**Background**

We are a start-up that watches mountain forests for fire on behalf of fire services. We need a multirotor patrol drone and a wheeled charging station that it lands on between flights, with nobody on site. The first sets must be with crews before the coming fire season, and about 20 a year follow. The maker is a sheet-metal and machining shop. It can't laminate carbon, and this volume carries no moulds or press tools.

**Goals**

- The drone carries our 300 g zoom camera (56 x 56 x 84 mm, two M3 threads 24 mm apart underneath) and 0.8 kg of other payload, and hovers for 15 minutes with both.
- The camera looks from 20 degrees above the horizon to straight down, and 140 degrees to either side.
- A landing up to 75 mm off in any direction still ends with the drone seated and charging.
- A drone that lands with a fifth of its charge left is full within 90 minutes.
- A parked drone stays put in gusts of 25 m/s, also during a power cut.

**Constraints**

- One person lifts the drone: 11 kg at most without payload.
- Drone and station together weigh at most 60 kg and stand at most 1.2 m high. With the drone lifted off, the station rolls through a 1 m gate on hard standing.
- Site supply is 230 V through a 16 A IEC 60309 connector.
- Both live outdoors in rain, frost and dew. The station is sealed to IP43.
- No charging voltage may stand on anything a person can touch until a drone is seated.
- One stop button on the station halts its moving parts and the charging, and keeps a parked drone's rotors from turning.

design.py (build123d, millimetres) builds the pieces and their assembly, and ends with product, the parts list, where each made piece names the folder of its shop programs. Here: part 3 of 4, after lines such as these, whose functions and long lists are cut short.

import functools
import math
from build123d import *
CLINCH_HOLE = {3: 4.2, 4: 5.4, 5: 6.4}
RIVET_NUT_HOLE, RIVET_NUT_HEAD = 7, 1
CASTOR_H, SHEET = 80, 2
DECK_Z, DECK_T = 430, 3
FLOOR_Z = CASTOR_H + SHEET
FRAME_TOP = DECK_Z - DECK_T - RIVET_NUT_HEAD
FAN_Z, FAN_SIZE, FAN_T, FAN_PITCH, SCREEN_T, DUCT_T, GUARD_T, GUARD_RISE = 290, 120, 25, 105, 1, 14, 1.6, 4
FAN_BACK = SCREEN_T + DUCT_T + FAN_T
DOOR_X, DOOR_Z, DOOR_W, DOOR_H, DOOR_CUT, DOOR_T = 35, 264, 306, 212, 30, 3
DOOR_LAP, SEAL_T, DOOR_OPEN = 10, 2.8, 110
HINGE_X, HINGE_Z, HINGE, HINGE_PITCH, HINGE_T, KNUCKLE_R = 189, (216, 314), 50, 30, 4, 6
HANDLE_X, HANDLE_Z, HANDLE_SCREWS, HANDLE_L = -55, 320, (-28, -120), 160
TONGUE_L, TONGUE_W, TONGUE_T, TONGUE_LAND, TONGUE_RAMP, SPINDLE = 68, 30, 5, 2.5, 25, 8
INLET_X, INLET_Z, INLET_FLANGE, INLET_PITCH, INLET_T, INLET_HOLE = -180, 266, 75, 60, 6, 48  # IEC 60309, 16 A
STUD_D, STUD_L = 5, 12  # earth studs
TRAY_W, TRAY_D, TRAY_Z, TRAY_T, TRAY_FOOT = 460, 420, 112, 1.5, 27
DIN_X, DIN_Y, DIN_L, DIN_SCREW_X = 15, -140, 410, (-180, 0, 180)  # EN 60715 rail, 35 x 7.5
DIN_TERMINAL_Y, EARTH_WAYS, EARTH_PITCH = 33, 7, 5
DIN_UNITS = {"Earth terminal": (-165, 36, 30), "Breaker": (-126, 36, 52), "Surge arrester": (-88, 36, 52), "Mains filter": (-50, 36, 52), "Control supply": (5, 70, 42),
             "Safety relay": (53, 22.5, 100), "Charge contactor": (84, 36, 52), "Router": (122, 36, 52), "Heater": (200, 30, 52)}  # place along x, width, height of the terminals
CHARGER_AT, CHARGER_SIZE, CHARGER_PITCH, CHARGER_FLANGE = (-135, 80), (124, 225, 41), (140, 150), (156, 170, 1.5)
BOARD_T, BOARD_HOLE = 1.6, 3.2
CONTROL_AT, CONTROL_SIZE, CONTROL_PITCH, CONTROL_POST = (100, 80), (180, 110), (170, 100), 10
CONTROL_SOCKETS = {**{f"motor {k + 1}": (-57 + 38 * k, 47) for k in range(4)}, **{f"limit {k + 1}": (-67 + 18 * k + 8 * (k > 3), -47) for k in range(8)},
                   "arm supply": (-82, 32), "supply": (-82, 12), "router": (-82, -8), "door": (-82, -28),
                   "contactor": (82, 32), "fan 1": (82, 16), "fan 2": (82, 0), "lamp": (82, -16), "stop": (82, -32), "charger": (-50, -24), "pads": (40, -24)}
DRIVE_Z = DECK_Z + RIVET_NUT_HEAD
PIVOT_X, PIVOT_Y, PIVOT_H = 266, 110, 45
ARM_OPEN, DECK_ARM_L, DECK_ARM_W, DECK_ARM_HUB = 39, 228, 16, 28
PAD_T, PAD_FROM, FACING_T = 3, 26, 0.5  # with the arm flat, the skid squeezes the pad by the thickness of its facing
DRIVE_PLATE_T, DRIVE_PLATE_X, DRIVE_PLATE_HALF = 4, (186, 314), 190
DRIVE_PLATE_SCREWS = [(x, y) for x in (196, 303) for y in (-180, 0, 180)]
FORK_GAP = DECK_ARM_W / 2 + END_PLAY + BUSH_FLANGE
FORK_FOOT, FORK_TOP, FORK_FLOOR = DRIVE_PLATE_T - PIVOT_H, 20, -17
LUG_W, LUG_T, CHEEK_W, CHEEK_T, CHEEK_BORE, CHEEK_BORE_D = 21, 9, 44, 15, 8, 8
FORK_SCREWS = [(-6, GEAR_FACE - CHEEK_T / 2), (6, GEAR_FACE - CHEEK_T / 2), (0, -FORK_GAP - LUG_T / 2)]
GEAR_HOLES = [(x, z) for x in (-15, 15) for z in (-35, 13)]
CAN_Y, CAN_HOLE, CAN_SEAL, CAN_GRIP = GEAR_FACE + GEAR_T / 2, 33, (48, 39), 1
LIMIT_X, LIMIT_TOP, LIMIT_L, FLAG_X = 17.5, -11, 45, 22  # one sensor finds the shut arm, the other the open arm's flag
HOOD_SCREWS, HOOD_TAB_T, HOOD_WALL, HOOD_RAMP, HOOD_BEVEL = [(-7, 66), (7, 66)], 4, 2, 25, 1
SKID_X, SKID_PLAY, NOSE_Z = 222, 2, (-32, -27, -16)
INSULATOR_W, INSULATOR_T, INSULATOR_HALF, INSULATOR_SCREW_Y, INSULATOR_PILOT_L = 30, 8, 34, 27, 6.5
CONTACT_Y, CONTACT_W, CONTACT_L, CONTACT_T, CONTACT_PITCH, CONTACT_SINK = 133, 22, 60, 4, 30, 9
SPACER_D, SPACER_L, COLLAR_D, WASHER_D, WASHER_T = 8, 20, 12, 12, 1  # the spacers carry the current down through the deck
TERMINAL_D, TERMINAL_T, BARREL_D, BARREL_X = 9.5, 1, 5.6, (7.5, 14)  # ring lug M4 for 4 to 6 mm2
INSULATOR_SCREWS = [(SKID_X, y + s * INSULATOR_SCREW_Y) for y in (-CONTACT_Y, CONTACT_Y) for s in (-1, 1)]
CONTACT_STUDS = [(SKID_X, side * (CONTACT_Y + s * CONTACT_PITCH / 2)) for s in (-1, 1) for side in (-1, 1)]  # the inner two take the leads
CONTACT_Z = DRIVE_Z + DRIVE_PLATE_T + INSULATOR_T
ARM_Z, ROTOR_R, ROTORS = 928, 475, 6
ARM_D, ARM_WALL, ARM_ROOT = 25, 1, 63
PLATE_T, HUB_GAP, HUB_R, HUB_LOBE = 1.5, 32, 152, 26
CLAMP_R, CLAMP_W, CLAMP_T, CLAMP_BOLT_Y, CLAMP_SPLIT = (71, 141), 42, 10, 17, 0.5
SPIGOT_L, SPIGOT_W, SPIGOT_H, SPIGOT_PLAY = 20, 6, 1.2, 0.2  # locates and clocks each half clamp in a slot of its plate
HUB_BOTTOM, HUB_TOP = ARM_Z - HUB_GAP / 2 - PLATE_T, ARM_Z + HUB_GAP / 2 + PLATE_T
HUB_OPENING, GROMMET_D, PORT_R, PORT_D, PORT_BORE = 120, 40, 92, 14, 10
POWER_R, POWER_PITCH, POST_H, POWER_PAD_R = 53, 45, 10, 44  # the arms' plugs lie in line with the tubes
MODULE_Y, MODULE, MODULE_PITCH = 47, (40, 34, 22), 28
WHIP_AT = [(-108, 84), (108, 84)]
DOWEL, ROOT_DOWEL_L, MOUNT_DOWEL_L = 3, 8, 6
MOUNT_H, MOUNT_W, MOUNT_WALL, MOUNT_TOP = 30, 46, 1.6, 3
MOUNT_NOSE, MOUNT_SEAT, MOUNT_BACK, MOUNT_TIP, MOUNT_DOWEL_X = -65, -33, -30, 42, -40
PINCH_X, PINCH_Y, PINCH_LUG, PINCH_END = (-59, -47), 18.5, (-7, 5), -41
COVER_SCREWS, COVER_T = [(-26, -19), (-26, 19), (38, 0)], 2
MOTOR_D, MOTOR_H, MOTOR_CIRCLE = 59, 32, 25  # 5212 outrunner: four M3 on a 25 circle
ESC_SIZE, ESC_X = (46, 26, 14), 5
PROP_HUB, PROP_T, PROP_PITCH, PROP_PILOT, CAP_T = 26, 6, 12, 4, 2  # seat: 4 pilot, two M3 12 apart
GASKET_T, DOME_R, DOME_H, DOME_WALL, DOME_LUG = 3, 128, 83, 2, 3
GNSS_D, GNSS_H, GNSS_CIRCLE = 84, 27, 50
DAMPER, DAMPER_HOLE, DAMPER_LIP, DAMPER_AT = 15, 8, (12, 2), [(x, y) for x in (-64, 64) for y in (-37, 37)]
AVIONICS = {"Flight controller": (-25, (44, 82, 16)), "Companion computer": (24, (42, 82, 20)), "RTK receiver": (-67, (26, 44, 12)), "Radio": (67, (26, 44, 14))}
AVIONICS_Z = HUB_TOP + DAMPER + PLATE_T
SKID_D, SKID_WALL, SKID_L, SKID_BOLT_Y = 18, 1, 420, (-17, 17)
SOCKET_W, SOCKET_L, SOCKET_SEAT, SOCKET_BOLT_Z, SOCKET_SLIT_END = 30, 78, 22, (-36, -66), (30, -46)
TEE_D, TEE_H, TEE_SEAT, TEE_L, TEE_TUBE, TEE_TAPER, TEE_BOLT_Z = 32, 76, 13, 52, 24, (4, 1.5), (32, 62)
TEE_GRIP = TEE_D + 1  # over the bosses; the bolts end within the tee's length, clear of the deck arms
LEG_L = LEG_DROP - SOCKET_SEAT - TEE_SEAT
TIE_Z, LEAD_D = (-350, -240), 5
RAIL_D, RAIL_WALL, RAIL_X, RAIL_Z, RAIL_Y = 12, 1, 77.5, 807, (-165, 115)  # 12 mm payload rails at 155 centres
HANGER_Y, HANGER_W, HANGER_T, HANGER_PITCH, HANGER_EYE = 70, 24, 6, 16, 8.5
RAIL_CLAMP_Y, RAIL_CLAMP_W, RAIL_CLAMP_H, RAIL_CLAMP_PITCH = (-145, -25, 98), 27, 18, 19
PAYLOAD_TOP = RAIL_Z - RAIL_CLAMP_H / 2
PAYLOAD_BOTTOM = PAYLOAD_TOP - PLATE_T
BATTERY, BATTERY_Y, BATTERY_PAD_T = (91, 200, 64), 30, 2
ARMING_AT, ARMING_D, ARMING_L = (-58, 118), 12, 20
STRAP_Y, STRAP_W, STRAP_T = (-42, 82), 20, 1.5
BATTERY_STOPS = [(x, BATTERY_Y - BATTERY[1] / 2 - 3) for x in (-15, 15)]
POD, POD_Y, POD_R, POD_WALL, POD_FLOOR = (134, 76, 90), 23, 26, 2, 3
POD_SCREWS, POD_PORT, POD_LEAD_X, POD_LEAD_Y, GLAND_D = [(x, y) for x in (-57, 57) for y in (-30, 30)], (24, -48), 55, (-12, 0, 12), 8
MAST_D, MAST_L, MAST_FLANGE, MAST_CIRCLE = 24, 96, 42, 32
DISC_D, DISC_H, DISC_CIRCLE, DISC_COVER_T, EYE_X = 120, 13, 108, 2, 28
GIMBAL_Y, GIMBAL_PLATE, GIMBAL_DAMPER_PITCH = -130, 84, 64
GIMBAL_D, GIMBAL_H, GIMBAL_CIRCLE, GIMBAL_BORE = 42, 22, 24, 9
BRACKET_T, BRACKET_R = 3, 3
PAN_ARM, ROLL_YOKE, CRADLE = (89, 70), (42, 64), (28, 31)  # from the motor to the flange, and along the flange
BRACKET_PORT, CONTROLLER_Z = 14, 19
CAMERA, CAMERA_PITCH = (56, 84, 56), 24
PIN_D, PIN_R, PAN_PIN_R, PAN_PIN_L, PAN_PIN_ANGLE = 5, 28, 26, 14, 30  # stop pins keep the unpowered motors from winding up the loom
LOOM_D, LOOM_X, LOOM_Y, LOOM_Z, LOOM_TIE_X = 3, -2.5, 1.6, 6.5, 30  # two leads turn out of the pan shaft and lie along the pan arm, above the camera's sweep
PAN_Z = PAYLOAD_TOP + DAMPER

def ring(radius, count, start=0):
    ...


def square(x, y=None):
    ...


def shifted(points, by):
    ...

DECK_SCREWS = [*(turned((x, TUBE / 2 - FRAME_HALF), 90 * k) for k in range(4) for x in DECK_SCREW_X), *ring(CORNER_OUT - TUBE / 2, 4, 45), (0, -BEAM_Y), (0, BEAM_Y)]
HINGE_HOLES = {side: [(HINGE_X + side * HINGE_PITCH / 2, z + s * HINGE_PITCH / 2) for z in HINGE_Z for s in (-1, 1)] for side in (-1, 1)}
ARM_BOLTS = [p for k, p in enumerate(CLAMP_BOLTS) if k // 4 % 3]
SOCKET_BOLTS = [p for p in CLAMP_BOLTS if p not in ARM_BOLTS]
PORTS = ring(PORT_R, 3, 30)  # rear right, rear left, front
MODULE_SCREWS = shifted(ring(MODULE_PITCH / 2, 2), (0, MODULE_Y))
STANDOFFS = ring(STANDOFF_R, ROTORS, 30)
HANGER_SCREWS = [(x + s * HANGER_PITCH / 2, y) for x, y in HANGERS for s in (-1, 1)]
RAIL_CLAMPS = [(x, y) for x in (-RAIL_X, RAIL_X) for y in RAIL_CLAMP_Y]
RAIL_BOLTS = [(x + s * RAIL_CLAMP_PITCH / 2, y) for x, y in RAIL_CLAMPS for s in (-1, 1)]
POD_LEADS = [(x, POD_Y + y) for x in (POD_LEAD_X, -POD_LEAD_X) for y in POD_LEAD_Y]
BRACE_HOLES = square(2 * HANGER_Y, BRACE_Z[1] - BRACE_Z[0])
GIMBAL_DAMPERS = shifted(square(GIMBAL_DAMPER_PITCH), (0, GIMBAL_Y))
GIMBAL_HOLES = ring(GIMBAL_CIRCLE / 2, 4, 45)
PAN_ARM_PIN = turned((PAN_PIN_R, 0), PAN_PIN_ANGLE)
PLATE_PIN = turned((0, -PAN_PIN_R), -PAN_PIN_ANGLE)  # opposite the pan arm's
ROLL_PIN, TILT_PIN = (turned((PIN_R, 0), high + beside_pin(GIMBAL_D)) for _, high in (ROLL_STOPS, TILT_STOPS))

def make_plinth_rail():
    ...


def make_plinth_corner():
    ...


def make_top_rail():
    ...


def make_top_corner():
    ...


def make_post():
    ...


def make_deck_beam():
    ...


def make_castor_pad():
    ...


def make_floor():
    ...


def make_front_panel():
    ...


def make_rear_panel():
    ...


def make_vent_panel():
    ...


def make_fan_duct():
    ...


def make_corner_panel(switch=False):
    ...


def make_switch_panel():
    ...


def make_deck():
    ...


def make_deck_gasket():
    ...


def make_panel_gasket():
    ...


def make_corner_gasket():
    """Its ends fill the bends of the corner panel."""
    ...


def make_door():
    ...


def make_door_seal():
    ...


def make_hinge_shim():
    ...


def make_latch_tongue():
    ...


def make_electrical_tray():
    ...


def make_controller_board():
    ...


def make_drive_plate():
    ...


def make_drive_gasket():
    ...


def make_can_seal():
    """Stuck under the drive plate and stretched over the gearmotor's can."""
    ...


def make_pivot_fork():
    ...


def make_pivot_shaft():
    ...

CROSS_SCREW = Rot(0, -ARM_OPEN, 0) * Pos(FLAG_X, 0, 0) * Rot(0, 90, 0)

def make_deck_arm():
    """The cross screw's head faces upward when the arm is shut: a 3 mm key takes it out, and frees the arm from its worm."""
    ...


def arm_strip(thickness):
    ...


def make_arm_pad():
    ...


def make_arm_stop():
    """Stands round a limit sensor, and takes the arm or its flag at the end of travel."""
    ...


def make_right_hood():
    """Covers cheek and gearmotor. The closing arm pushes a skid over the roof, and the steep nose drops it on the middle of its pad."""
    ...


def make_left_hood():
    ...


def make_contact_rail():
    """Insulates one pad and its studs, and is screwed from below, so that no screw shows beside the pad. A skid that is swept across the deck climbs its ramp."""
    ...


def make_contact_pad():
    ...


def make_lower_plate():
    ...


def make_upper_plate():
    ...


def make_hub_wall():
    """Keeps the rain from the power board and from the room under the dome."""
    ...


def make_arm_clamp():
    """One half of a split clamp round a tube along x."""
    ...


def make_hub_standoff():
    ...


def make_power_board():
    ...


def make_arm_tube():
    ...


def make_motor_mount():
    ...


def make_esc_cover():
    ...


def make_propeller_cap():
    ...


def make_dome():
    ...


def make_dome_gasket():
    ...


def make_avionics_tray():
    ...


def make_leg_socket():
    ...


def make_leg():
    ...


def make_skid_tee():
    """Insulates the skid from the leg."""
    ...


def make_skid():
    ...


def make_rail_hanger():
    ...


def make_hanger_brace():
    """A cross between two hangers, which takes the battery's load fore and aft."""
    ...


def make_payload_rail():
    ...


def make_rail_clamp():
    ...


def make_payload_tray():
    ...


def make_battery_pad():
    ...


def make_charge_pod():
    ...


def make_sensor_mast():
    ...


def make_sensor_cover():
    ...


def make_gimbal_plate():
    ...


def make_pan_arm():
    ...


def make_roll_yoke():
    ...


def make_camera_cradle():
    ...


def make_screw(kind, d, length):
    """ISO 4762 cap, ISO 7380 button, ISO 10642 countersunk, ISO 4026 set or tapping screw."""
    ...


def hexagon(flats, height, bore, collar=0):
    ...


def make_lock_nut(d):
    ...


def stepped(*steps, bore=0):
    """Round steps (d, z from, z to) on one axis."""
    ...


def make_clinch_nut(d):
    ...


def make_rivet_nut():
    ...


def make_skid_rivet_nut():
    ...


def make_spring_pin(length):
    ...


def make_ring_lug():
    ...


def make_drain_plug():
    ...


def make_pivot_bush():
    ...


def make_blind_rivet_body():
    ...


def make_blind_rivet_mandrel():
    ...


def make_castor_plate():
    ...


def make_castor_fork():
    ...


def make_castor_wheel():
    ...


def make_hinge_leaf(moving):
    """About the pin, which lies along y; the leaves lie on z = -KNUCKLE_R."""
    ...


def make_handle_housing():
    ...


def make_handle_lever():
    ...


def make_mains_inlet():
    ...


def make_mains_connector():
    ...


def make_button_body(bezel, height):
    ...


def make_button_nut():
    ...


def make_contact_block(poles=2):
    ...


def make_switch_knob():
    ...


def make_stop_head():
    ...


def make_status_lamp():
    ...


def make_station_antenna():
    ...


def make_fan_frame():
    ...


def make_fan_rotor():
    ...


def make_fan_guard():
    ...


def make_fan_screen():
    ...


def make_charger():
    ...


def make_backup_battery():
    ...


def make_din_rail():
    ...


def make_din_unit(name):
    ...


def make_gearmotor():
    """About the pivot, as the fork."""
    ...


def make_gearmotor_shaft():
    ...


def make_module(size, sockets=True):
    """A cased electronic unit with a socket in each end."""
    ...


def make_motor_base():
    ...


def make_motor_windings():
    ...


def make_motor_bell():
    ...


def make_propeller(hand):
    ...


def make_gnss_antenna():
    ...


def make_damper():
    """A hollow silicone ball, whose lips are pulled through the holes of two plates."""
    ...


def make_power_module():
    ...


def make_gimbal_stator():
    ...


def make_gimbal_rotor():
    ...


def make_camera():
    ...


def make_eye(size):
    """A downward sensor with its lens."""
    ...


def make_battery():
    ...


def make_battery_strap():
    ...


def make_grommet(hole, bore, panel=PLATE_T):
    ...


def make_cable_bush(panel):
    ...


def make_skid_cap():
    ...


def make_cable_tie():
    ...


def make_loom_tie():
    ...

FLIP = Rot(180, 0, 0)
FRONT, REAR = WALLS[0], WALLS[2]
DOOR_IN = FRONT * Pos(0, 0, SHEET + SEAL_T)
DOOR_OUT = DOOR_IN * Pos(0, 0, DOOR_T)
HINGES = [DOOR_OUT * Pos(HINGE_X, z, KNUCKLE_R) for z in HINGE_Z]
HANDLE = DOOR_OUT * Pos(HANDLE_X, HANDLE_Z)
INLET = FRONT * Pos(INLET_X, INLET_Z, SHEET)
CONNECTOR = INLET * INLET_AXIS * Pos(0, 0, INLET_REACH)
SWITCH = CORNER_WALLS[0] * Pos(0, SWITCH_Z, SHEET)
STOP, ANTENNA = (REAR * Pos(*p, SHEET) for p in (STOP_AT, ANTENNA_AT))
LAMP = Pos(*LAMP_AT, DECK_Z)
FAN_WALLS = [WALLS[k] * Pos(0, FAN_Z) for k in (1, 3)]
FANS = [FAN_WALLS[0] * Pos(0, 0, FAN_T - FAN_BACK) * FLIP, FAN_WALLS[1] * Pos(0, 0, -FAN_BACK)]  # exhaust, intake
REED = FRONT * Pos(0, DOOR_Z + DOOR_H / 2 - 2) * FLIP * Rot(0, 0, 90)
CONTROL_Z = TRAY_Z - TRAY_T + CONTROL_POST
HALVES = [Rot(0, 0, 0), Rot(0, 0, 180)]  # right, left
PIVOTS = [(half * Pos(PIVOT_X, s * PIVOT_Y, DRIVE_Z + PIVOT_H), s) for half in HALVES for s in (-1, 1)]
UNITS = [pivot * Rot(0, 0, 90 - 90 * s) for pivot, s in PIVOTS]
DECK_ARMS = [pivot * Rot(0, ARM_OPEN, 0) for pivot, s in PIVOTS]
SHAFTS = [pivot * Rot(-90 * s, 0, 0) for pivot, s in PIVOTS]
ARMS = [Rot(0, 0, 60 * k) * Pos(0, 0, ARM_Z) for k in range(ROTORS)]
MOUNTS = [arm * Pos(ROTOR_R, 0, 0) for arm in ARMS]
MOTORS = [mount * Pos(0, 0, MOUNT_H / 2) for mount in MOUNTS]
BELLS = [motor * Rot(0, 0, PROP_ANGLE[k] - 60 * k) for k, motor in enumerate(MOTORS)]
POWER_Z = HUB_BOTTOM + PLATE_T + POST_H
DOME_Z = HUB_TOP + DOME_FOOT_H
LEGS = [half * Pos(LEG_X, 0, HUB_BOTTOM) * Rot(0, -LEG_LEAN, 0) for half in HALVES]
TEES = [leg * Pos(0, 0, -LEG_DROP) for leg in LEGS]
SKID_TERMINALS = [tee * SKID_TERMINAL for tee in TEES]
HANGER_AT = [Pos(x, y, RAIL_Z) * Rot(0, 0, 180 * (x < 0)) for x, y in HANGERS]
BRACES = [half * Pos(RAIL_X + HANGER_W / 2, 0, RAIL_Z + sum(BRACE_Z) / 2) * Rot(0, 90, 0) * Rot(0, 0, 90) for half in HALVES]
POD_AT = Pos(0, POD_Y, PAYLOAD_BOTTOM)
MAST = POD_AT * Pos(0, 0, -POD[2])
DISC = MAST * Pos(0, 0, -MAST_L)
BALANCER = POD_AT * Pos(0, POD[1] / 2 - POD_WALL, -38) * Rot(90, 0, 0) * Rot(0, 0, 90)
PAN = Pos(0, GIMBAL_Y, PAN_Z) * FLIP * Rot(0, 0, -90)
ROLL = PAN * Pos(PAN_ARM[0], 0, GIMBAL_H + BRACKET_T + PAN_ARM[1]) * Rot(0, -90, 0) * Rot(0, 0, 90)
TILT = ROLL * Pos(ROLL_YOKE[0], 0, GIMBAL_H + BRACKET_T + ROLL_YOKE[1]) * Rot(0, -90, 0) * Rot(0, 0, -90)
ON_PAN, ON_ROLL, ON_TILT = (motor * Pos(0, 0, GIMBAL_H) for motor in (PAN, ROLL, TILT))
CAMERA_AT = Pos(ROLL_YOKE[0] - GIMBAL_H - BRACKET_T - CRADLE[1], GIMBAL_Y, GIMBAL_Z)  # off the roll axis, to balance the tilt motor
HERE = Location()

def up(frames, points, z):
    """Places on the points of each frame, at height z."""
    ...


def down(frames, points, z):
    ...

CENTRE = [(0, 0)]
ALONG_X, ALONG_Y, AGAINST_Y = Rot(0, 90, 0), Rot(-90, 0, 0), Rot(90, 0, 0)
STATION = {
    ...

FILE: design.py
    "Hinge shim": up(FRONT, [(HINGE_X + HINGE_PITCH / 2, z) for z in HINGE_Z], SHEET),
    "Hinge fixed leaf": HINGES, "Hinge door leaf": HINGES,
    "Hinge screw": up(DOOR_OUT, HINGE_HOLES[1], HINGE_T), "Hinge nut": down(FRONT, HINGE_HOLES[1], 0),
    "Door screw": up(DOOR_OUT, HINGE_HOLES[-1], HINGE_T), "Door nut": down(DOOR_IN, HINGE_HOLES[-1], 0),
    "Handle housing": [HANDLE], "Handle lever": [HANDLE],
    "Handle screw": down(HANDLE, [(0, z) for z in HANDLE_SCREWS], -DOOR_T),
    "Latch tongue": [FRONT * Pos(HANDLE_X, HANDLE_Z, -TONGUE_T)],
    "Tongue screw": down(FRONT, [(HANDLE_X, HANDLE_Z)], -TONGUE_T),
    "Door switch": [REED], "Door magnet": down(DOOR_IN, [(0, DOOR_Z + DOOR_H / 2 - 2 * DOOR_LAP)], 0),
    "Mains inlet": [INLET], "Mains connector": [CONNECTOR],
    "Inlet screw": up(INLET, square(INLET_PITCH), INLET_T), "Inlet nut": down(INLET, square(INLET_PITCH), -SHEET),
    "Main switch body": [SWITCH], "Main switch knob": [SWITCH], "Main switch contacts": [SWITCH],
    "Stop button body": [STOP], "Stop button head": [STOP], "Stop button contacts": [STOP],
    "Station antenna": [ANTENNA], "Status lamp": [LAMP],
    "Panel nut": down([SWITCH, STOP, ANTENNA], CENTRE, -SHEET) + down(LAMP, CENTRE, -DECK_T),
    "Fan screen": down(FAN_WALLS, CENTRE, 0), "Fan duct": down(FAN_WALLS, CENTRE, -SCREEN_T), "Fan frame": FANS, "Fan rotor": FANS, "Fan guard": down(FAN_WALLS, CENTRE, -FAN_BACK),
    "Fan screw": up(FAN_WALLS, square(FAN_PITCH), SHEET), "Fan nut": down(FAN_WALLS, square(FAN_PITCH), -FAN_BACK - GUARD_T),
    "Deck gasket": [Pos(0, 0, FRAME_TOP)], "Deck": [Pos(0, 0, DECK_Z - DECK_T)],
    "Deck screw": up(HERE, DECK_SCREWS, DECK_Z), "Deck nut": up(HALVES, DRIVE_PLATE_SCREWS, DECK_Z), "Drive gasket": up(HALVES, CENTRE, DECK_Z),
    "Drive plate": up(HALVES, CENTRE, DRIVE_Z), "Drive plate screw": up(HALVES, DRIVE_PLATE_SCREWS, DRIVE_Z + DRIVE_PLATE_T),
    "Can seal": down(UNITS, [(0, CAN_Y)], -PIVOT_H),
    "Pivot fork": UNITS, "Fork screw": down(UNITS, FORK_SCREWS, -PIVOT_H),
    "Pivot bush": [unit * Pos(0, s * FORK_GAP, 0) * Rot(90 * s, 0, 0) for unit in UNITS for s in (1, -1)],
    "Gearmotor": UNITS, "Gearmotor shaft": SHAFTS, "Pivot shaft": SHAFTS, "Deck arm": DECK_ARMS,
    "Gearmotor screw": [unit * Pos(x, FORK_GAP + CHEEK_BORE, z) * AGAINST_Y for unit in UNITS for x, z in GEAR_HOLES],
    "Cross screw": [arm * CROSS_SCREW for arm in DECK_ARMS],
    "Arm pad": [arm * Pos(-DECK_ARM_W / 2, 0, PAD_FROM) * Rot(0, -90, 0) for arm in DECK_ARMS],
    "Pad facing": [arm * Pos(-DECK_ARM_W / 2 - PAD_T, 0, PAD_FROM) * Rot(0, -90, 0) for arm in DECK_ARMS],
    "Arm stop": [pivot * half for pivot, _ in PIVOTS for half in HALVES],  # open, shut
    "Left hood": UNITS[0::2], "Right hood": UNITS[1::2], "Hood screw": up(UNITS, HOOD_SCREWS, FORK_FOOT + HOOD_TAB_T),
    "Limit sensor": down(UNITS, ring(LIMIT_X, 2), LIMIT_TOP), "Limit sensor nut": down(UNITS, ring(LIMIT_X, 2), -PIVOT_H),
    "Contact rail": up(HALVES, [(SKID_X, s * CONTACT_Y) for s in (-1, 1)], CONTACT_Z - INSULATOR_T),
    "Contact rail screw": down(HALVES, INSULATOR_SCREWS, DRIVE_Z),
    "Contact pad": up(HALVES, [(SKID_X, s * CONTACT_Y) for s in (-1, 1)], CONTACT_Z),
    "Contact stud": up(HALVES, CONTACT_STUDS, CONTACT_Z + CONTACT_T), "Contact spacer": down(HALVES, CONTACT_STUDS, CONTACT_Z),
    "Contact washer": down(HALVES, CONTACT_STUDS, CONTACT_Z - SPACER_L),
    "Contact lug": [stud * Rot(0, 0, 180) for stud in down(HALVES, CONTACT_STUDS[:2], CONTACT_Z - SPACER_L - WASHER_T)],
    "Contact nut": [half * Pos(*p, CONTACT_Z - SPACER_L - WASHER_T - TERMINAL_T * (k < 2)) * FLIP for half in HALVES for k, p in enumerate(CONTACT_STUDS)],
}

DRONE = {
    "Lower plate": [Pos(0, 0, HUB_BOTTOM)], "Upper plate": [Pos(0, 0, HUB_TOP - PLATE_T)],
    "Arm clamp": down(ARMS, [(r, 0) for r in CLAMP_R], 0) + up(ARMS, [(r, 0) for r in CLAMP_R], 0),
    "Clamp bolt": up(HERE, ARM_BOLTS, HUB_TOP), "Clamp nut": down(HERE, ARM_BOLTS, HUB_BOTTOM),
    "Leg socket bolt": up(HERE, SOCKET_BOLTS, HUB_TOP),
    "Root dowel": up(ARMS, [(CLAMP_R[0], 0)], HUB_GAP / 2 + SPIGOT_H - ROOT_DOWEL_L), "Hub wall": [Pos(0, 0, ARM_Z)],
    "Hub standoff": up(HERE, STANDOFFS, HUB_BOTTOM + PLATE_T), "Standoff screw": down(HERE, STANDOFFS, HUB_BOTTOM),
    "Board post": up(HERE, square(POWER_PITCH), HUB_BOTTOM + PLATE_T),
    "Post screw": down(HERE, square(POWER_PITCH), HUB_BOTTOM) + up(HERE, square(POWER_PITCH), POWER_Z + BOARD_T),
    "Power board": [Pos(0, 0, POWER_Z)], "Hub grommet": [Pos(0, 0, HUB_BOTTOM)],
    "Port grommet": up(HERE, PORTS, HUB_BOTTOM) + up(HERE, PORTS, HUB_TOP - PLATE_T),
    "Power module": down(HERE, [(0, MODULE_Y)], HUB_BOTTOM), "Module screw": up(HERE, MODULE_SCREWS, HUB_BOTTOM + PLATE_T),
    "Whip antenna": down(HERE, WHIP_AT, HUB_BOTTOM), "Whip nut": up(HERE, WHIP_AT, HUB_BOTTOM + PLATE_T),
    "Arm tube": [arm * Pos(ARM_ROOT, 0, 0) * ALONG_X for arm in ARMS],
    "Motor mount": MOUNTS, "Pinch screw": up(MOUNTS, [(x, PINCH_Y) for x in PINCH_X], PINCH_LUG[1]),
    "Mount dowel": [mount * Pos(MOUNT_DOWEL_X, MOUNT_DOWEL_L - MOUNT_H / 2, 0) * AGAINST_Y for mount in MOUNTS],
    "Motor base": MOTORS, "Motor windings": MOTORS, "Motor bell": BELLS,
    "Motor screw": down(MOTORS, ring(MOTOR_CIRCLE / 2, 4), -MOUNT_TOP),
    "Speed controller": [p * Rot(0, 0, 90) for p in up(MOUNTS, [(ESC_X, 0)], -MOUNT_H / 2)],
    "ESC cover": up(MOUNTS, CENTRE, -MOUNT_H / 2), "ESC cover screw": down(MOUNTS, COVER_SCREWS, -MOUNT_H / 2 - COVER_T),
    "Propeller CCW": up(BELLS[0::2], CENTRE, MOTOR_H), "Propeller CW": up(BELLS[1::2], CENTRE, MOTOR_H),
    "Propeller cap": up(BELLS, CENTRE, MOTOR_H + PROP_T), "Propeller screw": up(BELLS, ring(PROP_PITCH / 2, 2, 90), MOTOR_H + PROP_T + CAP_T),
    "Avionics damper": up(HERE, DAMPER_AT, HUB_TOP),
    "Avionics tray": [Pos(0, 0, HUB_TOP + DAMPER)],
    **{name: [Pos(x, 0, AVIONICS_Z)] for name, (x, _) in AVIONICS.items()},
    "Dome gasket": [Pos(0, 0, HUB_TOP)], "Dome": [Pos(0, 0, DOME_Z)], "Dome screw": up(HERE, STANDOFFS, DOME_Z + DOME_LUG),
    "GNSS antenna": [Pos(0, 0, DOME_Z + DOME_H)], "GNSS screw": down(HERE, ring(GNSS_CIRCLE / 2, 3), DOME_Z + DOME_H - DOME_WALL),
    "Leg socket": LEGS, "Leg": up(LEGS, CENTRE, -SOCKET_SEAT - LEG_L),
    "Leg bolt": [leg * Pos(0, -SOCKET_W / 2, z) * AGAINST_Y for leg in LEGS for z in SOCKET_BOLT_Z],
    "Leg nut": [leg * Pos(0, SOCKET_W / 2, z) * ALONG_Y for leg in LEGS for z in SOCKET_BOLT_Z],
    "Skid tee": TEES,

    "Tee bolt": [tee * Pos(0, -TEE_GRIP / 2, z) * AGAINST_Y for tee in TEES for z in TEE_BOLT_Z],
    "Tee nut": [tee * Pos(0, TEE_GRIP / 2, z) * ALONG_Y for tee in TEES for z in TEE_BOLT_Z],
    "Skid": [tee * Pos(0, -SKID_L / 2, 0) * ALONG_Y for tee in TEES],
    "Skid bolt": [tee * Pos((TEE_TUBE + 1) / 2, y, 0) * ALONG_X for tee in TEES for y in SKID_BOLT_Y],
    "Skid nut": [tee * Pos(-(TEE_TUBE + 1) / 2, y, 0) * Rot(0, -90, 0) for tee in TEES for y in SKID_BOLT_Y],
    "Skid rivet nut": SKID_TERMINALS, "Skid lug": up(SKID_TERMINALS, CENTRE, RIVET_NUT_HEAD), "Skid lug screw": up(SKID_TERMINALS, CENTRE, RIVET_NUT_HEAD + TERMINAL_T),
    "Skid cap": [tee * Pos(0, s * SKID_L / 2, 0) * Rot(-90 * s, 0, 0) for tee in TEES for s in (-1, 1)],
    "Cable tie": [leg * Pos(0, 0, z) for leg in LEGS for z in TIE_Z],
    "Rail hanger": HANGER_AT, "Hanger screw": up(HERE, HANGER_SCREWS, HUB_BOTTOM + PLATE_T),
    "Hanger brace": BRACES, "Brace screw": up(BRACES, BRACE_HOLES, PLATE_T),
    "Rail set screw": [hanger * Pos(HANGER_W / 2, 0, 0) * ALONG_X for hanger in HANGER_AT],
    "Payload rail": [Pos(s * RAIL_X, RAIL_Y[0], RAIL_Z) * ALONG_Y for s in (-1, 1)],
    "Rail clamp": [Pos(x, y, RAIL_Z) * Rot(0, 0, math.copysign(90, -x)) for x, y in RAIL_CLAMPS],
    "Rail bolt": down(HERE, RAIL_BOLTS, PAYLOAD_BOTTOM), "Rail nut": up(HERE, RAIL_BOLTS, RAIL_Z + RAIL_CLAMP_H / 2),
    "Payload tray": [Pos(0, 0, PAYLOAD_BOTTOM)], "Tray grommet": up(HERE, POD_LEADS[:3], PAYLOAD_BOTTOM), "Signal grommet": up(HERE, POD_LEADS[3:], PAYLOAD_BOTTOM),
    "Arming switch": down(HERE, [ARMING_AT], PAYLOAD_BOTTOM), "Arming switch nut": up(HERE, [ARMING_AT], PAYLOAD_TOP),
    "Battery pad": [Pos(0, BATTERY_Y, PAYLOAD_TOP)], "Battery": [Pos(0, BATTERY_Y, PAYLOAD_TOP + BATTERY_PAD_T)],
    "Battery strap": up(HERE, [(0, y) for y in STRAP_Y], PAYLOAD_BOTTOM),
    "Battery stop": up(HERE, BATTERY_STOPS, PAYLOAD_TOP), "Battery stop screw": down(HERE, BATTERY_STOPS, PAYLOAD_BOTTOM),
    "Charge pod": [POD_AT], "Pod screw": up(POD_AT, POD_SCREWS, PLATE_T), "Charge balancer": [BALANCER],
    "Pod grommet": [POD_AT * Pos(s * (POD[0] / 2 - POD_WALL), *POD_PORT) * Rot(0, 90 * s, 0) for s in (1, -1)],
    "Sensor mast": [MAST], "Mast screw": up(MAST, ring(MAST_CIRCLE / 2, 3, 270), POD_FLOOR),
    "Sensor cover": [DISC * Pos(0, 0, -DISC_COVER_T)], "Sensor cover screw": down(DISC, ring(DISC_CIRCLE / 2, 3, 90), -DISC_COVER_T),
    "Landing camera": [DISC * Pos(-EYE_X, 0)], "Rangefinder": [DISC * Pos(EYE_X, 0)],
    "Gimbal damper": up(HERE, GIMBAL_DAMPERS, PAYLOAD_TOP),
    "Gimbal plate": [Pos(0, GIMBAL_Y, PAN_Z)], "Pan motor screw": down(PAN, GIMBAL_HOLES, -PLATE_T), "Plate bush": down(PAN, CENTRE, -PLATE_T),
    "Gimbal stator": [PAN, ROLL, TILT], "Gimbal rotor": [PAN, ROLL, TILT],
    "Pan arm": [ON_PAN], "Roll yoke": [ON_ROLL], "Camera cradle": [ON_TILT],
    "Rotor screw": up([ON_PAN, ON_ROLL, ON_TILT], GIMBAL_HOLES, BRACKET_T), "Stator screw": down([ROLL, TILT], GIMBAL_HOLES, -BRACKET_T),
    "Cable bush": up([ON_PAN, ON_ROLL, ON_TILT], CENTRE, BRACKET_T) + down([ROLL, TILT], CENTRE, -BRACKET_T),
    "Pan stop pin": down(Pos(0, GIMBAL_Y), [PLATE_PIN], PAN_Z) + down(ON_PAN, [PAN_ARM_PIN], 0), "Gimbal stop pin": up(ROLL, [ROLL_PIN], 0) + up(TILT, [TILT_PIN], 0),
    "Stop pin screw": up(Pos(0, GIMBAL_Y), [PLATE_PIN], PAN_Z + PLATE_T) + up(ON_PAN, [PAN_ARM_PIN], BRACKET_T) + down(ROLL, [ROLL_PIN], -BRACKET_T) + down(TILT, [TILT_PIN], -BRACKET_T),
    "Loom tie": [ON_PAN * Pos(LOOM_TIE_X, 0)],
    "Gimbal controller": [ON_PAN * Pos(PAN_ARM[0], 0, BRACKET_T + CONTROLLER_Z) * Rot(0, -90, 0)],
    "Camera": [CAMERA_AT], "Camera screw": down(CAMERA_AT, ring(CAMERA_PITCH / 2, 2, 90), -CAMERA[2] / 2 - BRACKET_T),
}
AT = {**STATION, **DRONE}


def each(name, piece):
    return [place * piece for place in AT[name]]


def copies(*names):
    return [f"{name}-{k + 1}" for name in names for k in range(len(AT[name]))]


def share(k, count, *names):
    """The k-th of count equal shares of each name's copies."""
    return [copy for name in names for copy in copies(name)[k * len(AT[name]) // count:(k + 1) * len(AT[name]) // count]]


def spot(frame, x=0, y=0, z=0):
    return [round(v, 4) for v in (frame * Pos(x, y, z)).position]


def way(frame, x=0, y=0, z=1):
    return [round(v, 6) for v in (frame * Pos(x, y, z)).position - frame.position]


def place_of(copy):
    name, _, number = copy.rpartition("-")
    return AT[name][int(number) - 1]


def put(names, travel=40, side=(0, 0, 1)):
    """Steps that bring these copies in from a side of their own, one step for each direction."""
    steps = {}
    for copy in copies(names) if isinstance(names, str) else names:
        steps.setdefault(tuple(way(place_of(copy), *side)), []).append(copy)
    return [{"put": names, "from": list(direction), "travel": travel} for direction, names in steps.items()]


def group(name, first, *steps):
    return [{"group": name, "steps": [{"put": first}, *(step for some in steps for step in some)]}]


def fit(name, direction, travel):
    return [{"put": ["@" + name], "from": direction, "travel": travel}]


def cable(d, finish, *stretches):
    """A cable along corner points, given as (body, points) in turn; each corner is rounded to 3.3 diameters."""
    path = [(body, Vector(*p)) for body, points in stretches for p in points]
    ways = [(b - a).normalized() for (_, a), (_, b) in zip(path, path[1:])]
    through = [(*path[0], ways[0])]
    for (body, corner), before, after in zip(path[1:], ways, ways[1:]):
        back = 3.3 * d * math.tan(math.radians(before.get_angle(after)) / 2)
        through += [(body, corner - before * back, before), (body, corner + after * back, after)] if back > 0.05 else [(body, corner, after)]
    through.append((*path[-1], ways[-1]))
    return {"d": d, "finish": finish, "through": [[body, [round(v, 2) for v in p], [round(v, 4) for v in w]] for body, p, w in through]}


def spots(frame, *points):
    return [spot(frame, *p) for p in points]


def arch(a, b, z):
    """Upright from a to the height z, across, and upright to b."""
    return [a, (*a[:2], z), (*b[:2], z), b]


def terminal(name, side, across=0):
    x, width, shoulder = DIN_UNITS[name]
    return x + across * width / 4, DIN_Y + side * DIN_TERMINAL_Y, TRAY_Z + shoulder


def earth_way(k):
    x, y, z = terminal("Earth terminal", 1 if k < EARTH_WAYS else -1)
    return x + (k % EARTH_WAYS - EARTH_WAYS // 2) * EARTH_PITCH, y, z


def along_floor(stud, k):
    """From a stud down to the floor, round the tray to its front, and up into the k-th way of the earth terminal."""
    (x, y, z), end, low, lane = spot(stud, 0, 0, 55), earth_way(k), FLOOR_Z + 10, -256 - 4 * k
    return [spot(stud, 0, 0, STUD_L), (x, y, z), (x, y, low), (x, lane, low), *arch((end[0], lane, low), end, 190)]


def socket(name):
    return *shifted([CONTROL_SOCKETS[name]], CONTROL_AT)[0], CONTROL_Z + BOARD_T


def charger_terminal(k):
    return CHARGER_AT[0] + 12 * (k - 3), CHARGER_AT[1] + 8.5 - CHARGER_SIZE[1] / 2, TRAY_Z + CHARGER_SIZE[2] - 13


def inward(frame, depth, end, z=None, across=(0, 0)):
    """From the back of a unit in a wall straight into the cabinet, over to end, and down on it."""
    start, knee = spot(frame, *across, -depth), spot(frame, *across, -depth - 45)
    return [start, knee, (*end[:2], z or knee[2]), end]


def made(name, material, finish):
    return {name: {"folder": name.lower().replace(" ", "_"), "material": material, "finish": finish}}


def bought(name, what, finish, material, grams, *threads):
    return {name: {"bought": what, "finish": finish, "material": material, "grams": grams, **({"threads": [t for some in threads for t in some]} if threads else {})}}


def tapped(d, points, start, end, pitch=None, male=False):
    return [{"male": male, "d": d, "pitch": pitch or {3: 0.5, 4: 0.7, 5: 0.8, 6: 1}[d], "from": [*p, start], "to": [*p, end]} for p in points]


def standard(what, finish, *names):
    return {name: {"bought": what, "finish": finish} for name in names}


if __name__ == "__main__":
    assembly = Compound(children=[
        *each("Plinth rail", make_plinth_rail()),  # Plinth rail
        *each("Plinth corner", make_plinth_corner()),  # Plinth corner
        *each("Top rail", make_top_rail()),  # Top rail
        *each("Top corner", make_top_corner()),  # Top corner
        *each("Post", make_post()),  # Post
        *each("Deck beam", make_deck_beam()),  # Deck beam
        *each("Castor pad", make_castor_pad()),  # Castor pad
        *each("Rivet nut", make_rivet_nut()),  # Rivet nut
        *each("Floor", make_floor()),  # Floor
        *each("Floor rivet", make_blind_rivet_body()),  # Floor rivet
        *each("Rivet mandrel", make_blind_rivet_mandrel()),  # Rivet mandrel
        *each("Floor nut", make_clinch_nut(4)),  # Floor nut
        *each("Drain plug", make_drain_plug()),  # Drain plug
        *each("Tray nut", make_clinch_nut(4)),  # Tray nut
        *each("Inlet nut", make_clinch_nut(4)),  # Inlet nut
        *each("Deck nut", make_rivet_nut()),  # Deck nut
        *each("Hinge nut", make_clinch_nut(5)),  # Hinge nut
        *each("Door nut", make_clinch_nut(5)),  # Door nut
        *each("Castor plate", make_castor_plate()),  # Castor plate
        *each("Castor fork", make_castor_fork()),  # Castor fork
        *each("Castor wheel", make_castor_wheel()),  # Castor wheel
        *each("Castor screw", make_screw("button", 6, 10)),  # Castor screw
        *each("Tongue screw", make_screw("button", 6, 10)),  # Tongue screw
        *each("Electrical tray", make_electrical_tray()),  # Electrical tray
        *each("DIN rail", make_din_rail()),  # DIN rail
        *each("Backup battery", make_backup_battery()),  # Backup battery
        *each("Charger", make_charger()),  # Charger
        *each("Controller board", make_controller_board()),  # Controller board
        *each("Tray screw", make_screw("button", 4, 6)),  # Tray screw
        *each("DIN rail screw", make_screw("button", 4, 6)),  # DIN rail screw
        *each("Handle screw", make_screw("button", 4, 8)),  # Handle screw
        *each("Contact rail screw", make_screw("tapping", 2.9, 9.5)),  # Contact rail screw
        *each("Charger screw", make_screw("button", 4, 6)),  # Charger screw
        *each("Backup screw", make_screw("button", 4, 6)),  # Backup screw
        *each("Earth terminal", make_din_unit("Earth terminal")),  # Earth terminal
        *each("Breaker", make_din_unit("Breaker")),  # Breaker
        *each("Surge arrester", make_din_unit("Surge arrester")),  # Surge arrester
        *each("Mains filter", make_din_unit("Mains filter")),  # Mains filter
        *each("Control supply", make_din_unit("Control supply")),  # Control supply
        *each("Safety relay", make_din_unit("Safety relay")),  # Safety relay
        *each("Charge contactor", make_din_unit("Charge contactor")),  # Charge contactor
        *each("Router", make_din_unit("Router")),  # Router
        *each("Heater", make_din_unit("Heater")),  # Heater
        *each("Board standoff", stepped((CLINCH_HOLE[3], 0, CONTROL_POST), bore=3)),  # Board standoff
        *each("Board screw", make_screw("button", 3, 6)),  # Board screw
        *each("Hood screw", make_screw("button", 3, 8)),  # Hood screw
        *each("Motor screw", make_screw("button", 3, 6)),  # Motor screw
        *each("Pan motor screw", make_screw("button", 3, 6)),  # Pan motor screw
        *each("Module screw", make_screw("button", 3, 6)),  # Module screw
        *each("Brace screw", make_screw("button", 3, 6)),  # Brace screw
        *each("Battery stop screw", make_screw("button", 3, 8)),  # Battery stop screw
        *each("Earth stud", stepped((STUD_D, 0, STUD_L))),  # Earth stud
        *each("Frame earth stud", stepped((6.5, 0, 1), (STUD_D, 1, STUD_L))),  # Frame earth stud
        *each("Earth nut", make_lock_nut(5)),  # Earth nut
        *each("Front panel", make_front_panel()),  # Front panel
        *each("Rear panel", make_rear_panel()),  # Rear panel
        *each("Vent panel", make_vent_panel()),  # Vent panel
        *each("Switch panel", make_switch_panel()),  # Switch panel
        *each("Corner panel", make_corner_panel()),  # Corner panel
        *each("Panel screw", make_screw("button", 5, 16)),  # Panel screw
        *each("Door", make_door()),  # Door
        *each("Door seal", make_door_seal()),  # Door seal
        *each("Hinge shim", make_hinge_shim()),  # Hinge shim
        *each("Hinge fixed leaf", make_hinge_leaf(False)),  # Hinge fixed leaf
        *each("Hinge door leaf", make_hinge_leaf(True)),  # Hinge door leaf
        *each("Hinge screw", make_screw("button", 5, 16)),  # Hinge screw
        *each("Deck screw", make_screw("button", 5, 16)),  # Deck screw
        *each("Door screw", make_screw("button", 5, 10)),  # Door screw
        *each("Handle housing", make_handle_housing()),  # Handle housing
        *each("Handle lever", make_handle_lever()),  # Handle lever
        *each("Latch tongue", make_latch_tongue()),  # Latch tongue
        *each("Door switch", make_module((12, 28, 7), sockets=False)),  # Door switch
        *each("Door magnet", stepped((10, 0, 3))),  # Door magnet
        *each("Mains inlet", make_mains_inlet()),  # Mains inlet
        *each("Mains connector", make_mains_connector()),  # Mains connector
        *each("Inlet screw", make_screw("button", 4, 10)),  # Inlet screw
        *each("Drive plate screw", make_screw("button", 5, 16)),  # Drive plate screw
        *each("Main switch body", make_button_body(38, 4)),  # Main switch body
        *each("Main switch knob", make_switch_knob()),  # Main switch knob
        *each("Main switch contacts", make_contact_block(3)),  # Main switch contacts
        *each("Stop button contacts", make_contact_block()),  # Stop button contacts
        *each("Stop button body", make_button_body(29.5, 11)),  # Stop button body
        *each("Stop button head", make_stop_head()),  # Stop button head
        *each("Station antenna", make_station_antenna()),  # Station antenna
        *each("Status lamp", make_status_lamp()),  # Status lamp
        *each("Panel nut", make_button_nut()),  # Panel nut
        *each("Fan frame", make_fan_frame()),  # Fan frame
        *each("Fan rotor", make_fan_rotor()),  # Fan rotor
        *each("Fan duct", make_fan_duct()),  # Fan duct
        *each("Fan guard", make_fan_guard()),  # Fan guard
        *each("Fan screen", make_fan_screen()),  # Fan screen
        *each("Fan screw", make_screw("cap", 4, 50)),  # Fan screw
        *each("Fan nut", make_lock_nut(4)),  # Fan nut
        *each("Contact nut", make_lock_nut(4)),  # Contact nut
        *each("Leg nut", make_lock_nut(4)),  # Leg nut
        *each("Tee nut", make_lock_nut(4)),  # Tee nut
        *each("Deck gasket", make_deck_gasket()),  # Deck gasket
        *each("Panel gasket", make_panel_gasket()),  # Panel gasket
        *each("Corner gasket", make_corner_gasket()),  # Corner gasket
        *each("Deck", make_deck()),  # Deck
        *each("Drive plate", make_drive_plate()),  # Drive plate
        *each("Drive gasket", make_drive_gasket()),  # Drive gasket
        *each("Can seal", make_can_seal()),  # Can seal
        *each("Pivot fork", make_pivot_fork()),  # Pivot fork
        *each("Fork screw", make_screw("cap", 5, 12)),  # Fork screw
        *each("Pivot bush", make_pivot_bush()),  # Pivot bush
        *each("Gearmotor", make_gearmotor()),  # Gearmotor
        *each("Gearmotor shaft", make_gearmotor_shaft()),  # Gearmotor shaft
        *each("Pivot shaft", make_pivot_shaft()),  # Pivot shaft
        *each("Deck arm", make_deck_arm()),  # Deck arm
        *each("Arm pad", make_arm_pad()),  # Arm pad
        *each("Pad facing", arm_strip(FACING_T)),  # Pad facing
        *each("Arm stop", make_arm_stop()),  # Arm stop
        *each("Left hood", make_left_hood()),  # Left hood
        *each("Right hood", make_right_hood()),  # Right hood
        *each("Gearmotor screw", make_screw("cap", 4, 12)),  # Gearmotor screw
        *each("Cross screw", make_screw("countersunk", 5, 35)),  # Cross screw
        *each("Limit sensor", stepped((8, 0, LIMIT_L))),  # Limit sensor
        *each("Limit sensor nut", hexagon(13, 4, 8)),  # Limit sensor nut
        *each("Contact rail", make_contact_rail()),  # Contact rail
        *each("Contact pad", make_contact_pad()),  # Contact pad
        *each("Contact stud", make_screw("countersunk", 4, 35)),  # Contact stud
        *each("Contact spacer", stepped((SPACER_D, 0, SPACER_L), bore=4.3)),  # Contact spacer
        *each("Contact washer", stepped((WASHER_D, 0, WASHER_T), bore=4.3)),  # Contact washer
        *each("Contact lug", make_ring_lug()),  # Contact lug
        *each("Lower plate", make_lower_plate()),  # Lower plate
        *each("Upper plate", make_upper_plate()),  # Upper plate
        *each("Hub wall", make_hub_wall()),  # Hub wall
        *each("Arm clamp", make_arm_clamp()),  # Arm clamp
        *each("Hub standoff", make_hub_standoff()),  # Hub standoff
        *each("Power board", make_power_board()),  # Power board
        *each("Power module", make_power_module()),  # Power module
        *each("Arming switch", stepped((ARMING_D + 5, 0, 2.5), (ARMING_D, -ARMING_L, 0))),  # Arming switch
        *each("Arming switch nut", hexagon(14, 2.5, ARMING_D)),  # Arming switch nut
        *each("Hub grommet", make_grommet(GROMMET_D, 33)),  # Hub grommet
        *each("Port grommet", make_grommet(PORT_D, PORT_BORE)),  # Port grommet
        *each("Tray grommet", make_grommet(GLAND_D, LEAD_D)),  # Tray grommet
        *each("Signal grommet", make_grommet(GLAND_D, 3)),  # Signal grommet
        *each("Pod grommet", make_grommet(GLAND_D, LEAD_D, POD_WALL)),  # Pod grommet
        *each("Cable bush", make_cable_bush(BRACKET_T)),  # Cable bush
        *each("Plate bush", make_cable_bush(PLATE_T)),  # Plate bush
        *each("Clamp bolt", make_screw("cap", 3, 40)),  # Clamp bolt
        *each("Leg socket bolt", make_screw("cap", 3, 45)),  # Leg socket bolt
        *each("Clamp nut", make_clinch_nut(3)),  # Clamp nut
        *each("Skid nut", make_lock_nut(3)),  # Skid nut
        *each("Rail nut", make_lock_nut(3)),  # Rail nut
        *each("Root dowel", make_spring_pin(ROOT_DOWEL_L)),  # Root dowel
        *each("Mount dowel", make_spring_pin(MOUNT_DOWEL_L)),  # Mount dowel
        *each("Standoff screw", make_screw("button", 3, 8)),  # Standoff screw
        *each("ESC cover screw", make_screw("button", 3, 8)),  # ESC cover screw
        *each("GNSS screw", make_screw("button", 3, 8)),  # GNSS screw
        *each("Hanger screw", make_screw("button", 3, 8)),  # Hanger screw
        *each("Rotor screw", make_screw("button", 3, 8)),  # Rotor screw
        *each("Stator screw", make_screw("button", 3, 8)),  # Stator screw
        *each("Camera screw", make_screw("button", 3, 8)),  # Camera screw
        *each("Board post", hexagon(5.5, POST_H, 3)),  # Board post
        *each("Battery stop", hexagon(5.5, POST_H, 3)),  # Battery stop
        *each("Post screw", make_screw("button", 3, 5)),  # Post screw
        *each("Whip antenna", stepped((6.35, -8, 0), (10, 0, 24), (7, 24, 85))),  # Whip antenna
        *each("Whip nut", hexagon(8, 2, 6.35)),  # Whip nut
        *each("Arm tube", make_arm_tube()),  # Arm tube
        *each("Motor mount", make_motor_mount()),  # Motor mount
        *each("Motor base", make_motor_base()),  # Motor base
        *each("Motor windings", make_motor_windings()),  # Motor windings
        *each("Motor bell", make_motor_bell()),  # Motor bell
        *each("ESC cover", make_esc_cover()),  # ESC cover
        *each("Pinch screw", make_screw("cap", 3, 12)),  # Pinch screw
        *each("Speed controller", make_module((ESC_SIZE[1], ESC_SIZE[0], ESC_SIZE[2]), sockets=False)),  # Speed controller
        *each("Propeller CCW", make_propeller(1)),  # Propeller CCW
        *each("Propeller CW", make_propeller(-1)),  # Propeller CW
        *each("Propeller cap", make_propeller_cap()),  # Propeller cap
        *each("Propeller screw", make_screw("button", 3, 12)),  # Propeller screw
        *each("Dome screw", make_screw("button", 3, 12)),  # Dome screw
        *each("Avionics damper", make_damper()),  # Avionics damper
        *each("Gimbal damper", make_damper()),  # Gimbal damper
        *each("Avionics tray", make_avionics_tray()),  # Avionics tray
        *each("Flight controller", make_module(AVIONICS["Flight controller"][1])),  # Flight controller
        *each("Companion computer", make_module(AVIONICS["Companion computer"][1])),  # Companion computer
        *each("RTK receiver", make_module(AVIONICS["RTK receiver"][1])),  # RTK receiver
        *each("Radio", make_module(AVIONICS["Radio"][1])),  # Radio
        *each("Dome gasket", make_dome_gasket()),  # Dome gasket
        *each("Dome", make_dome()),  # Dome
        *each("GNSS antenna", make_gnss_antenna()),  # GNSS antenna
        *each("Leg socket", make_leg_socket()),  # Leg socket
        *each("Leg", make_leg()),  # Leg
        *each("Skid tee", make_skid_tee()),  # Skid tee
        *each("Skid", make_skid()),  # Skid
        *each("Skid rivet nut", make_skid_rivet_nut()),  # Skid rivet nut
        *each("Skid lug", make_ring_lug()),  # Skid lug
        *each("Skid lug screw", make_screw("button", 4, 12)),  # Skid lug screw
        *each("Skid cap", make_skid_cap()),  # Skid cap
        *each("Cable tie", make_cable_tie()),  # Cable tie
        *each("Leg bolt", make_screw("cap", 4, 40)),  # Leg bolt
        *each("Tee bolt", make_screw("cap", 4, 40)),  # Tee bolt
        *each("Skid bolt", make_screw("cap", 3, 30)),  # Skid bolt
        *each("Rail hanger", make_rail_hanger()),  # Rail hanger
        *each("Hanger brace", make_hanger_brace()),  # Hanger brace
        *each("Payload rail", make_payload_rail()),  # Payload rail
        *each("Rail clamp", make_rail_clamp()),  # Rail clamp
        *each("Payload tray", make_payload_tray()),  # Payload tray
        *each("Battery pad", make_battery_pad()),  # Battery pad
        *each("Battery", make_battery()),  # Battery
        *each("Battery strap", make_battery_strap()),  # Battery strap
        *each("Rail set screw", make_screw("set", 3, 6)),  # Rail set screw
        *each("Rail bolt", make_screw("cap", 3, 25)),  # Rail bolt
        *each("Charge pod", make_charge_pod()),  # Charge pod
        *each("Sensor mast", make_sensor_mast()),  # Sensor mast
        *each("Sensor cover", make_sensor_cover()),  # Sensor cover
        *each("Pod screw", make_screw("tapping", 2.9, 9.5)),  # Pod screw
        *each("Mast screw", make_screw("tapping", 2.9, 9.5)),  # Mast screw
        *each("Sensor cover screw", make_screw("tapping", 2.9, 9.5)),  # Sensor cover screw
        *each("Charge balancer", make_module((44, 72, 14))),  # Charge balancer
        *each("Landing camera", make_eye((25, 25, 8))),  # Landing camera
        *each("Rangefinder", make_eye((25, 36, 9))),  # Rangefinder
        *each("Gimbal plate", make_gimbal_plate()),  # Gimbal plate
        *each("Gimbal stator", make_gimbal_stator()),  # Gimbal stator
        *each("Gimbal rotor", make_gimbal_rotor()),  # Gimbal rotor
        *each("Pan arm", make_pan_arm()),  # Pan arm
        *each("Roll yoke", make_roll_yoke()),  # Roll yoke
        *each("Camera cradle", make_camera_cradle()),  # Camera cradle
        *each("Camera", make_camera()),  # Camera
        *each("Gimbal controller", make_module((22, 34, 8))),  # Gimbal controller
        *each("Pan stop pin", stepped((PIN_D, 0, PAN_PIN_L), bore=3)),  # Pan stop pin
        *each("Gimbal stop pin", stepped((PIN_D, 0, GIMBAL_H + BRACKET_T), bore=3)),  # Gimbal stop pin
        *each("Stop pin screw", make_screw("button", 3, 8)),  # Stop pin screw
        *each("Loom tie", make_loom_tie()),  # Loom tie
    ])

    STEEL, SHEET_ALU, ALU, LAMINATE = "mild steel S235", "aluminium 5052-H32", "aluminium 6061-T6", "phenolic laminate"
    GREY, BLACK, RED, BRIGHT, PLASTIC = "#454b54 paint", "#1c1d21 anodised", "#b5202c anodised", "stainless steel", "black plastic"
    CASTOR, HINGE_UNIT, SWING_HANDLE = "swivel castor with brake, 60 x 22 rubber, plate 60 x 60, 50 kg", "die-cast stop hinge 50 x 50, 110 deg", "swing handle lock 160 x 34, square 8, with gasket, IP65"
    MAIN_SWITCH, STOP_BUTTON = "rotary main switch 22 mm, 3 poles, 20 A 250 V", "mushroom emergency stop switch for a 22 mm hole, latching, two NC contacts 6 A"
    FAN, GEARMOTOR = "axial fan with brushless motor, 120 x 120 x 25, 24 V 4 W, 135 m3/h", "self-locking worm gear motor 24 V 0.6 A 4 rpm, 8 N m, 10 N m peak, 58 x 40, pilot 14, shaft 8 mm"
    MOTOR, GIMBAL_MOTOR = "brushless outrunner motor 5212, 360 KV, 25.2 V, 18 A continuous, 31 A peak, shaft 4", "hollow-shaft gimbal motor 42 x 22, 12 V, 0.15 N m, 0.25 N m peak, with driver and 14-bit encoder"
    RIVET_NUT, SPRING_PIN = "closed-end steel rivet nut M5 with sealing flat head, 17.5 long as set", "slotted spring pin ISO 8752 3 x {}, stainless"
    BLIND_RIVET = "blind rivet 4 x 8, dome, aluminium, grip 3 to 5"
    RING_LUG, SEALING_GROMMET = "crimp ring terminal M4, 4 to 6 mm2, tinned", "sealing rubber grommet for one cable of 3 to 5 mm, 8 mm hole, 1 to 2 mm panel, IP67"
    pieces = {
        **{k: v for name in ("Plinth rail", "Plinth corner", "Top rail", "Top corner", "Post", "Deck beam", "Castor pad") for k, v in made(name, STEEL, GREY).items()},
        **{k: v for name in ("Floor", "Front panel", "Rear panel", "Vent panel", "Corner panel", "Switch panel", "Door") for k, v in made(name, SHEET_ALU, GREY).items()},
        **made("Deck", SHEET_ALU, "#7d8890 paint"), **{k: v for name in ("Deck gasket", "Panel gasket", "Corner gasket", "Drive gasket", "Door seal") for k, v in made(name, "foam", "black rubber").items()},
        **made("Can seal", "rubber EPDM", "black rubber"), **made("Latch tongue", "stainless steel 304", BRIGHT), **made("Electrical tray", "galvanised steel DX51D", "zinc steel"),
        **made("Controller board", "FR4", "green"), **made("Drive plate", ALU, "#8f8a5e anodised"), **made("Pivot fork", ALU, "#3a3f47 anodised"),
        **made("Pivot shaft", "alloy steel 42CrMo4", "nickel"), **made("Deck arm", ALU, "#b4bcc2 anodised"), **made("Arm pad", "rubber EPDM", "#8c959c rubber"),
        **{k: v for name in ("Left hood", "Right hood", "Arm stop") for k, v in made(name, "PA12", "#3a3f47 plastic").items()},
        **made("Contact pad", "copper", "nickel"),
        **{k: v for name in ("Lower plate", "Upper plate", "Avionics tray", "Payload tray", "Gimbal plate", "Hanger brace") for k, v in made(name, ALU, BLACK).items()},
        **{k: v for name in ("Arm clamp", "Hub standoff", "Rail clamp", "Propeller cap") for k, v in made(name, ALU, RED).items()},
        **{k: v for name in ("Arm tube", "Motor mount", "Leg socket", "Leg", "Rail hanger", "Payload rail") for k, v in made(name, ALU, BLACK).items()},
        **{k: v for name in ("Pan arm", "Roll yoke", "Camera cradle") for k, v in made(name, SHEET_ALU, BLACK).items()},
        **{k: v for name in ("Hinge shim", "Contact rail", "Fan duct", "Hub wall", "Skid tee", "Charge pod", "Sensor mast") for k, v in made(name, "PA12", PLASTIC).items()},
        **made("ESC cover", ALU, "#a8624a anodised"), **made("Power board", "FR4", "black"), **made("Dome", "PA12", "white paint"), **made("Dome gasket", "foam", "black rubber"),
        **made("Skid", "brass C260", "#3a3d42 nickel"), **made("Sensor cover", LAMINATE, PLASTIC), **made("Battery pad", "foam", "black rubber"),

        # Screws of the drone, the arm drives and the latch that have no lock nut go in with medium threadlocker, which is left out
        **standard("ISO7380 M3x5", BRIGHT, "Post screw"),
        **standard("ISO7380 M3x6", BRIGHT, "Board screw", "Motor screw", "Pan motor screw", "Module screw", "Brace screw"),
        **standard("ISO7380 M3x8", BRIGHT, "Standoff screw", "ESC cover screw", "GNSS screw", "Hanger screw", "Rotor screw", "Stator screw", "Camera screw", "Hood screw", "Battery stop screw", "Stop pin screw"),
        **standard("ISO7380 M3x12", BRIGHT, "Propeller screw", "Dome screw"),
        **standard("ISO7380 M4x6", BRIGHT, "Charger screw", "Backup screw", "Tray screw", "DIN rail screw"),
        **standard("ISO7380 M4x8", BRIGHT, "Handle screw"),
        **standard("ISO7380 M4x10", BRIGHT, "Inlet screw"), **standard("ISO7380 M4x12", BRIGHT, "Skid lug screw"), **standard("ISO4762 M4x50", "black zinc", "Fan screw"),
        **standard("ISO7380 M5x10", BRIGHT, "Door screw"), **standard("ISO7380 M5x16", "black zinc", "Panel screw"), **standard("ISO7380 M5x16", BRIGHT, "Hinge screw", "Deck screw", "Drive plate screw"),
        **standard("ISO7380 M6x10", BRIGHT, "Castor screw", "Tongue screw"),
        **standard("ISO4762 M3x12", BRIGHT, "Pinch screw"), **standard("ISO4762 M3x25", BRIGHT, "Rail bolt"), **standard("ISO4762 M3x30", BRIGHT, "Skid bolt"),
        **standard("ISO4762 M3x40", BRIGHT, "Clamp bolt"), **standard("ISO4762 M3x45", BRIGHT, "Leg socket bolt"),
        **standard("ISO4762 M4x12", BRIGHT, "Gearmotor screw"), **standard("ISO4762 M4x40", BRIGHT, "Leg bolt", "Tee bolt"),
        **standard("ISO4762 M5x12", BRIGHT, "Fork screw"), **standard("ISO10642 M5x35", BRIGHT, "Cross screw"),
        **standard("ISO10642 M4x35", "brass", "Contact stud"), **standard("ISO4026 M3x6", BRIGHT, "Rail set screw"),
        **standard("TAPPING 2.9x9.5", BRIGHT, "Pod screw", "Mast screw", "Sensor cover screw", "Contact rail screw"),
        **standard("ISO10511 M3", BRIGHT, "Skid nut", "Rail nut"), **standard("ISO10511 M4", BRIGHT, "Fan nut", "Contact nut", "Leg nut", "Tee nut"),
        **standard("ISO7040 M5", BRIGHT, "Earth nut"), **standard("ISO4035 M8x1", "nickel", "Limit sensor nut"),
        **standard("CLINCH M3", BRIGHT, "Clamp nut"), **standard("CLINCH M4", "zinc steel", "Floor nut", "Tray nut", "Inlet nut"), **standard("CLINCH M5", "zinc steel", "Hinge nut", "Door nut"),
        **standard("STANDOFF M3x10", "zinc steel", "Board standoff"), **standard("STUD M5x12", "black zinc", "Earth stud"), **standard("MAGNET 10x3", "nickel", "Door magnet"),

        **{k: v for name in ("Rivet nut", "Deck nut") for k, v in bought(name, RIVET_NUT, "zinc steel", "zinc steel", 3, tapped(5, CENTRE, -4.5, -14.5)).items()},
        **bought("Root dowel", SPRING_PIN.format(ROOT_DOWEL_L), BRIGHT, "stainless spring steel", 0.3), **bought("Mount dowel", SPRING_PIN.format(MOUNT_DOWEL_L), BRIGHT, "stainless spring steel", 0.2),
        **bought("Frame earth stud", "weld stud M5 x 12, ISO 13918 PT, steel 4.8, copper plated", "copper", "mild steel", 2, tapped(5, CENTRE, STUD_L, 1, male=True)),
        **bought("Contact spacer", "brass round spacer M4 x 20, plain, outside 8", "brass", "brass", 6), **bought("Contact washer", "large washer ISO 7093 M4, brass", "brass", "brass", 0.8),
        **bought("Contact lug", RING_LUG, "tin", "copper, tinned", 1.5), **bought("Skid lug", RING_LUG, "tin", "copper, tinned", 1.5),
        **bought("Skid rivet nut", "knurled brass rivet nut M4, flat head, 9 long as set", "brass", "brass", 1.5, tapped(4, CENTRE, -3.5, -8)),
        **bought("Drain plug", "rubber drain grommet with stainless mesh 0.8, 12 mm hole, 2 mm panel", "black rubber", "rubber", 0.6),
        **bought("Pad facing", "nylon wear strip 16 x 0.5 with molybdenum disulphide, cut to length", "#8c959c plastic", "filled pa6 with solid lubricant", 1.8),
        **bought("Floor rivet", BLIND_RIVET, "aluminium", "aluminium AlMg3.5", 0.33), **bought("Rivet mandrel", BLIND_RIVET, "zinc steel", "mild steel", 0.37),
        **bought("Castor plate", CASTOR, "zinc steel", "zinc steel", 90), **bought("Castor fork", CASTOR, "zinc steel", "zinc steel", 150), **bought("Castor wheel", CASTOR, "black rubber", "rubber", 55),
        **bought("DIN rail", "DIN rail EN 60715, 35 x 7.5 x 410", "zinc steel", "zinc steel", 140),
        **bought("Earth terminal", "earth terminal block, 2 x 7 ways of 4 mm2, DIN rail clip", "green plastic", "pa6", 90),
        **bought("Breaker", "circuit breaker C10 with 30 mA residual-current trip, 230 V 10 A, 2 poles, DIN rail clip", "light grey plastic", "pa6", 220),
        **bought("Surge arrester", "surge arrester type 2, 275 V, DIN rail clip", "light grey plastic", "pa6", 210),
        **bought("Mains filter", "mains filter 250 V 10 A, DIN rail clip", "aluminium", "aluminium", 260),
        **bought("Control supply", "power supply 230 V to 24 V 100 W, fused, with charger and changeover for a 24 V lead battery, DIN rail clip", "grey plastic", "pc", 350),
        **bought("Backup battery", "sealed lead battery 24 V 1.2 Ah, fused, in a flanged steel case 200 x 62 x 47", "#24272c paint", "sealed lead", 1250),
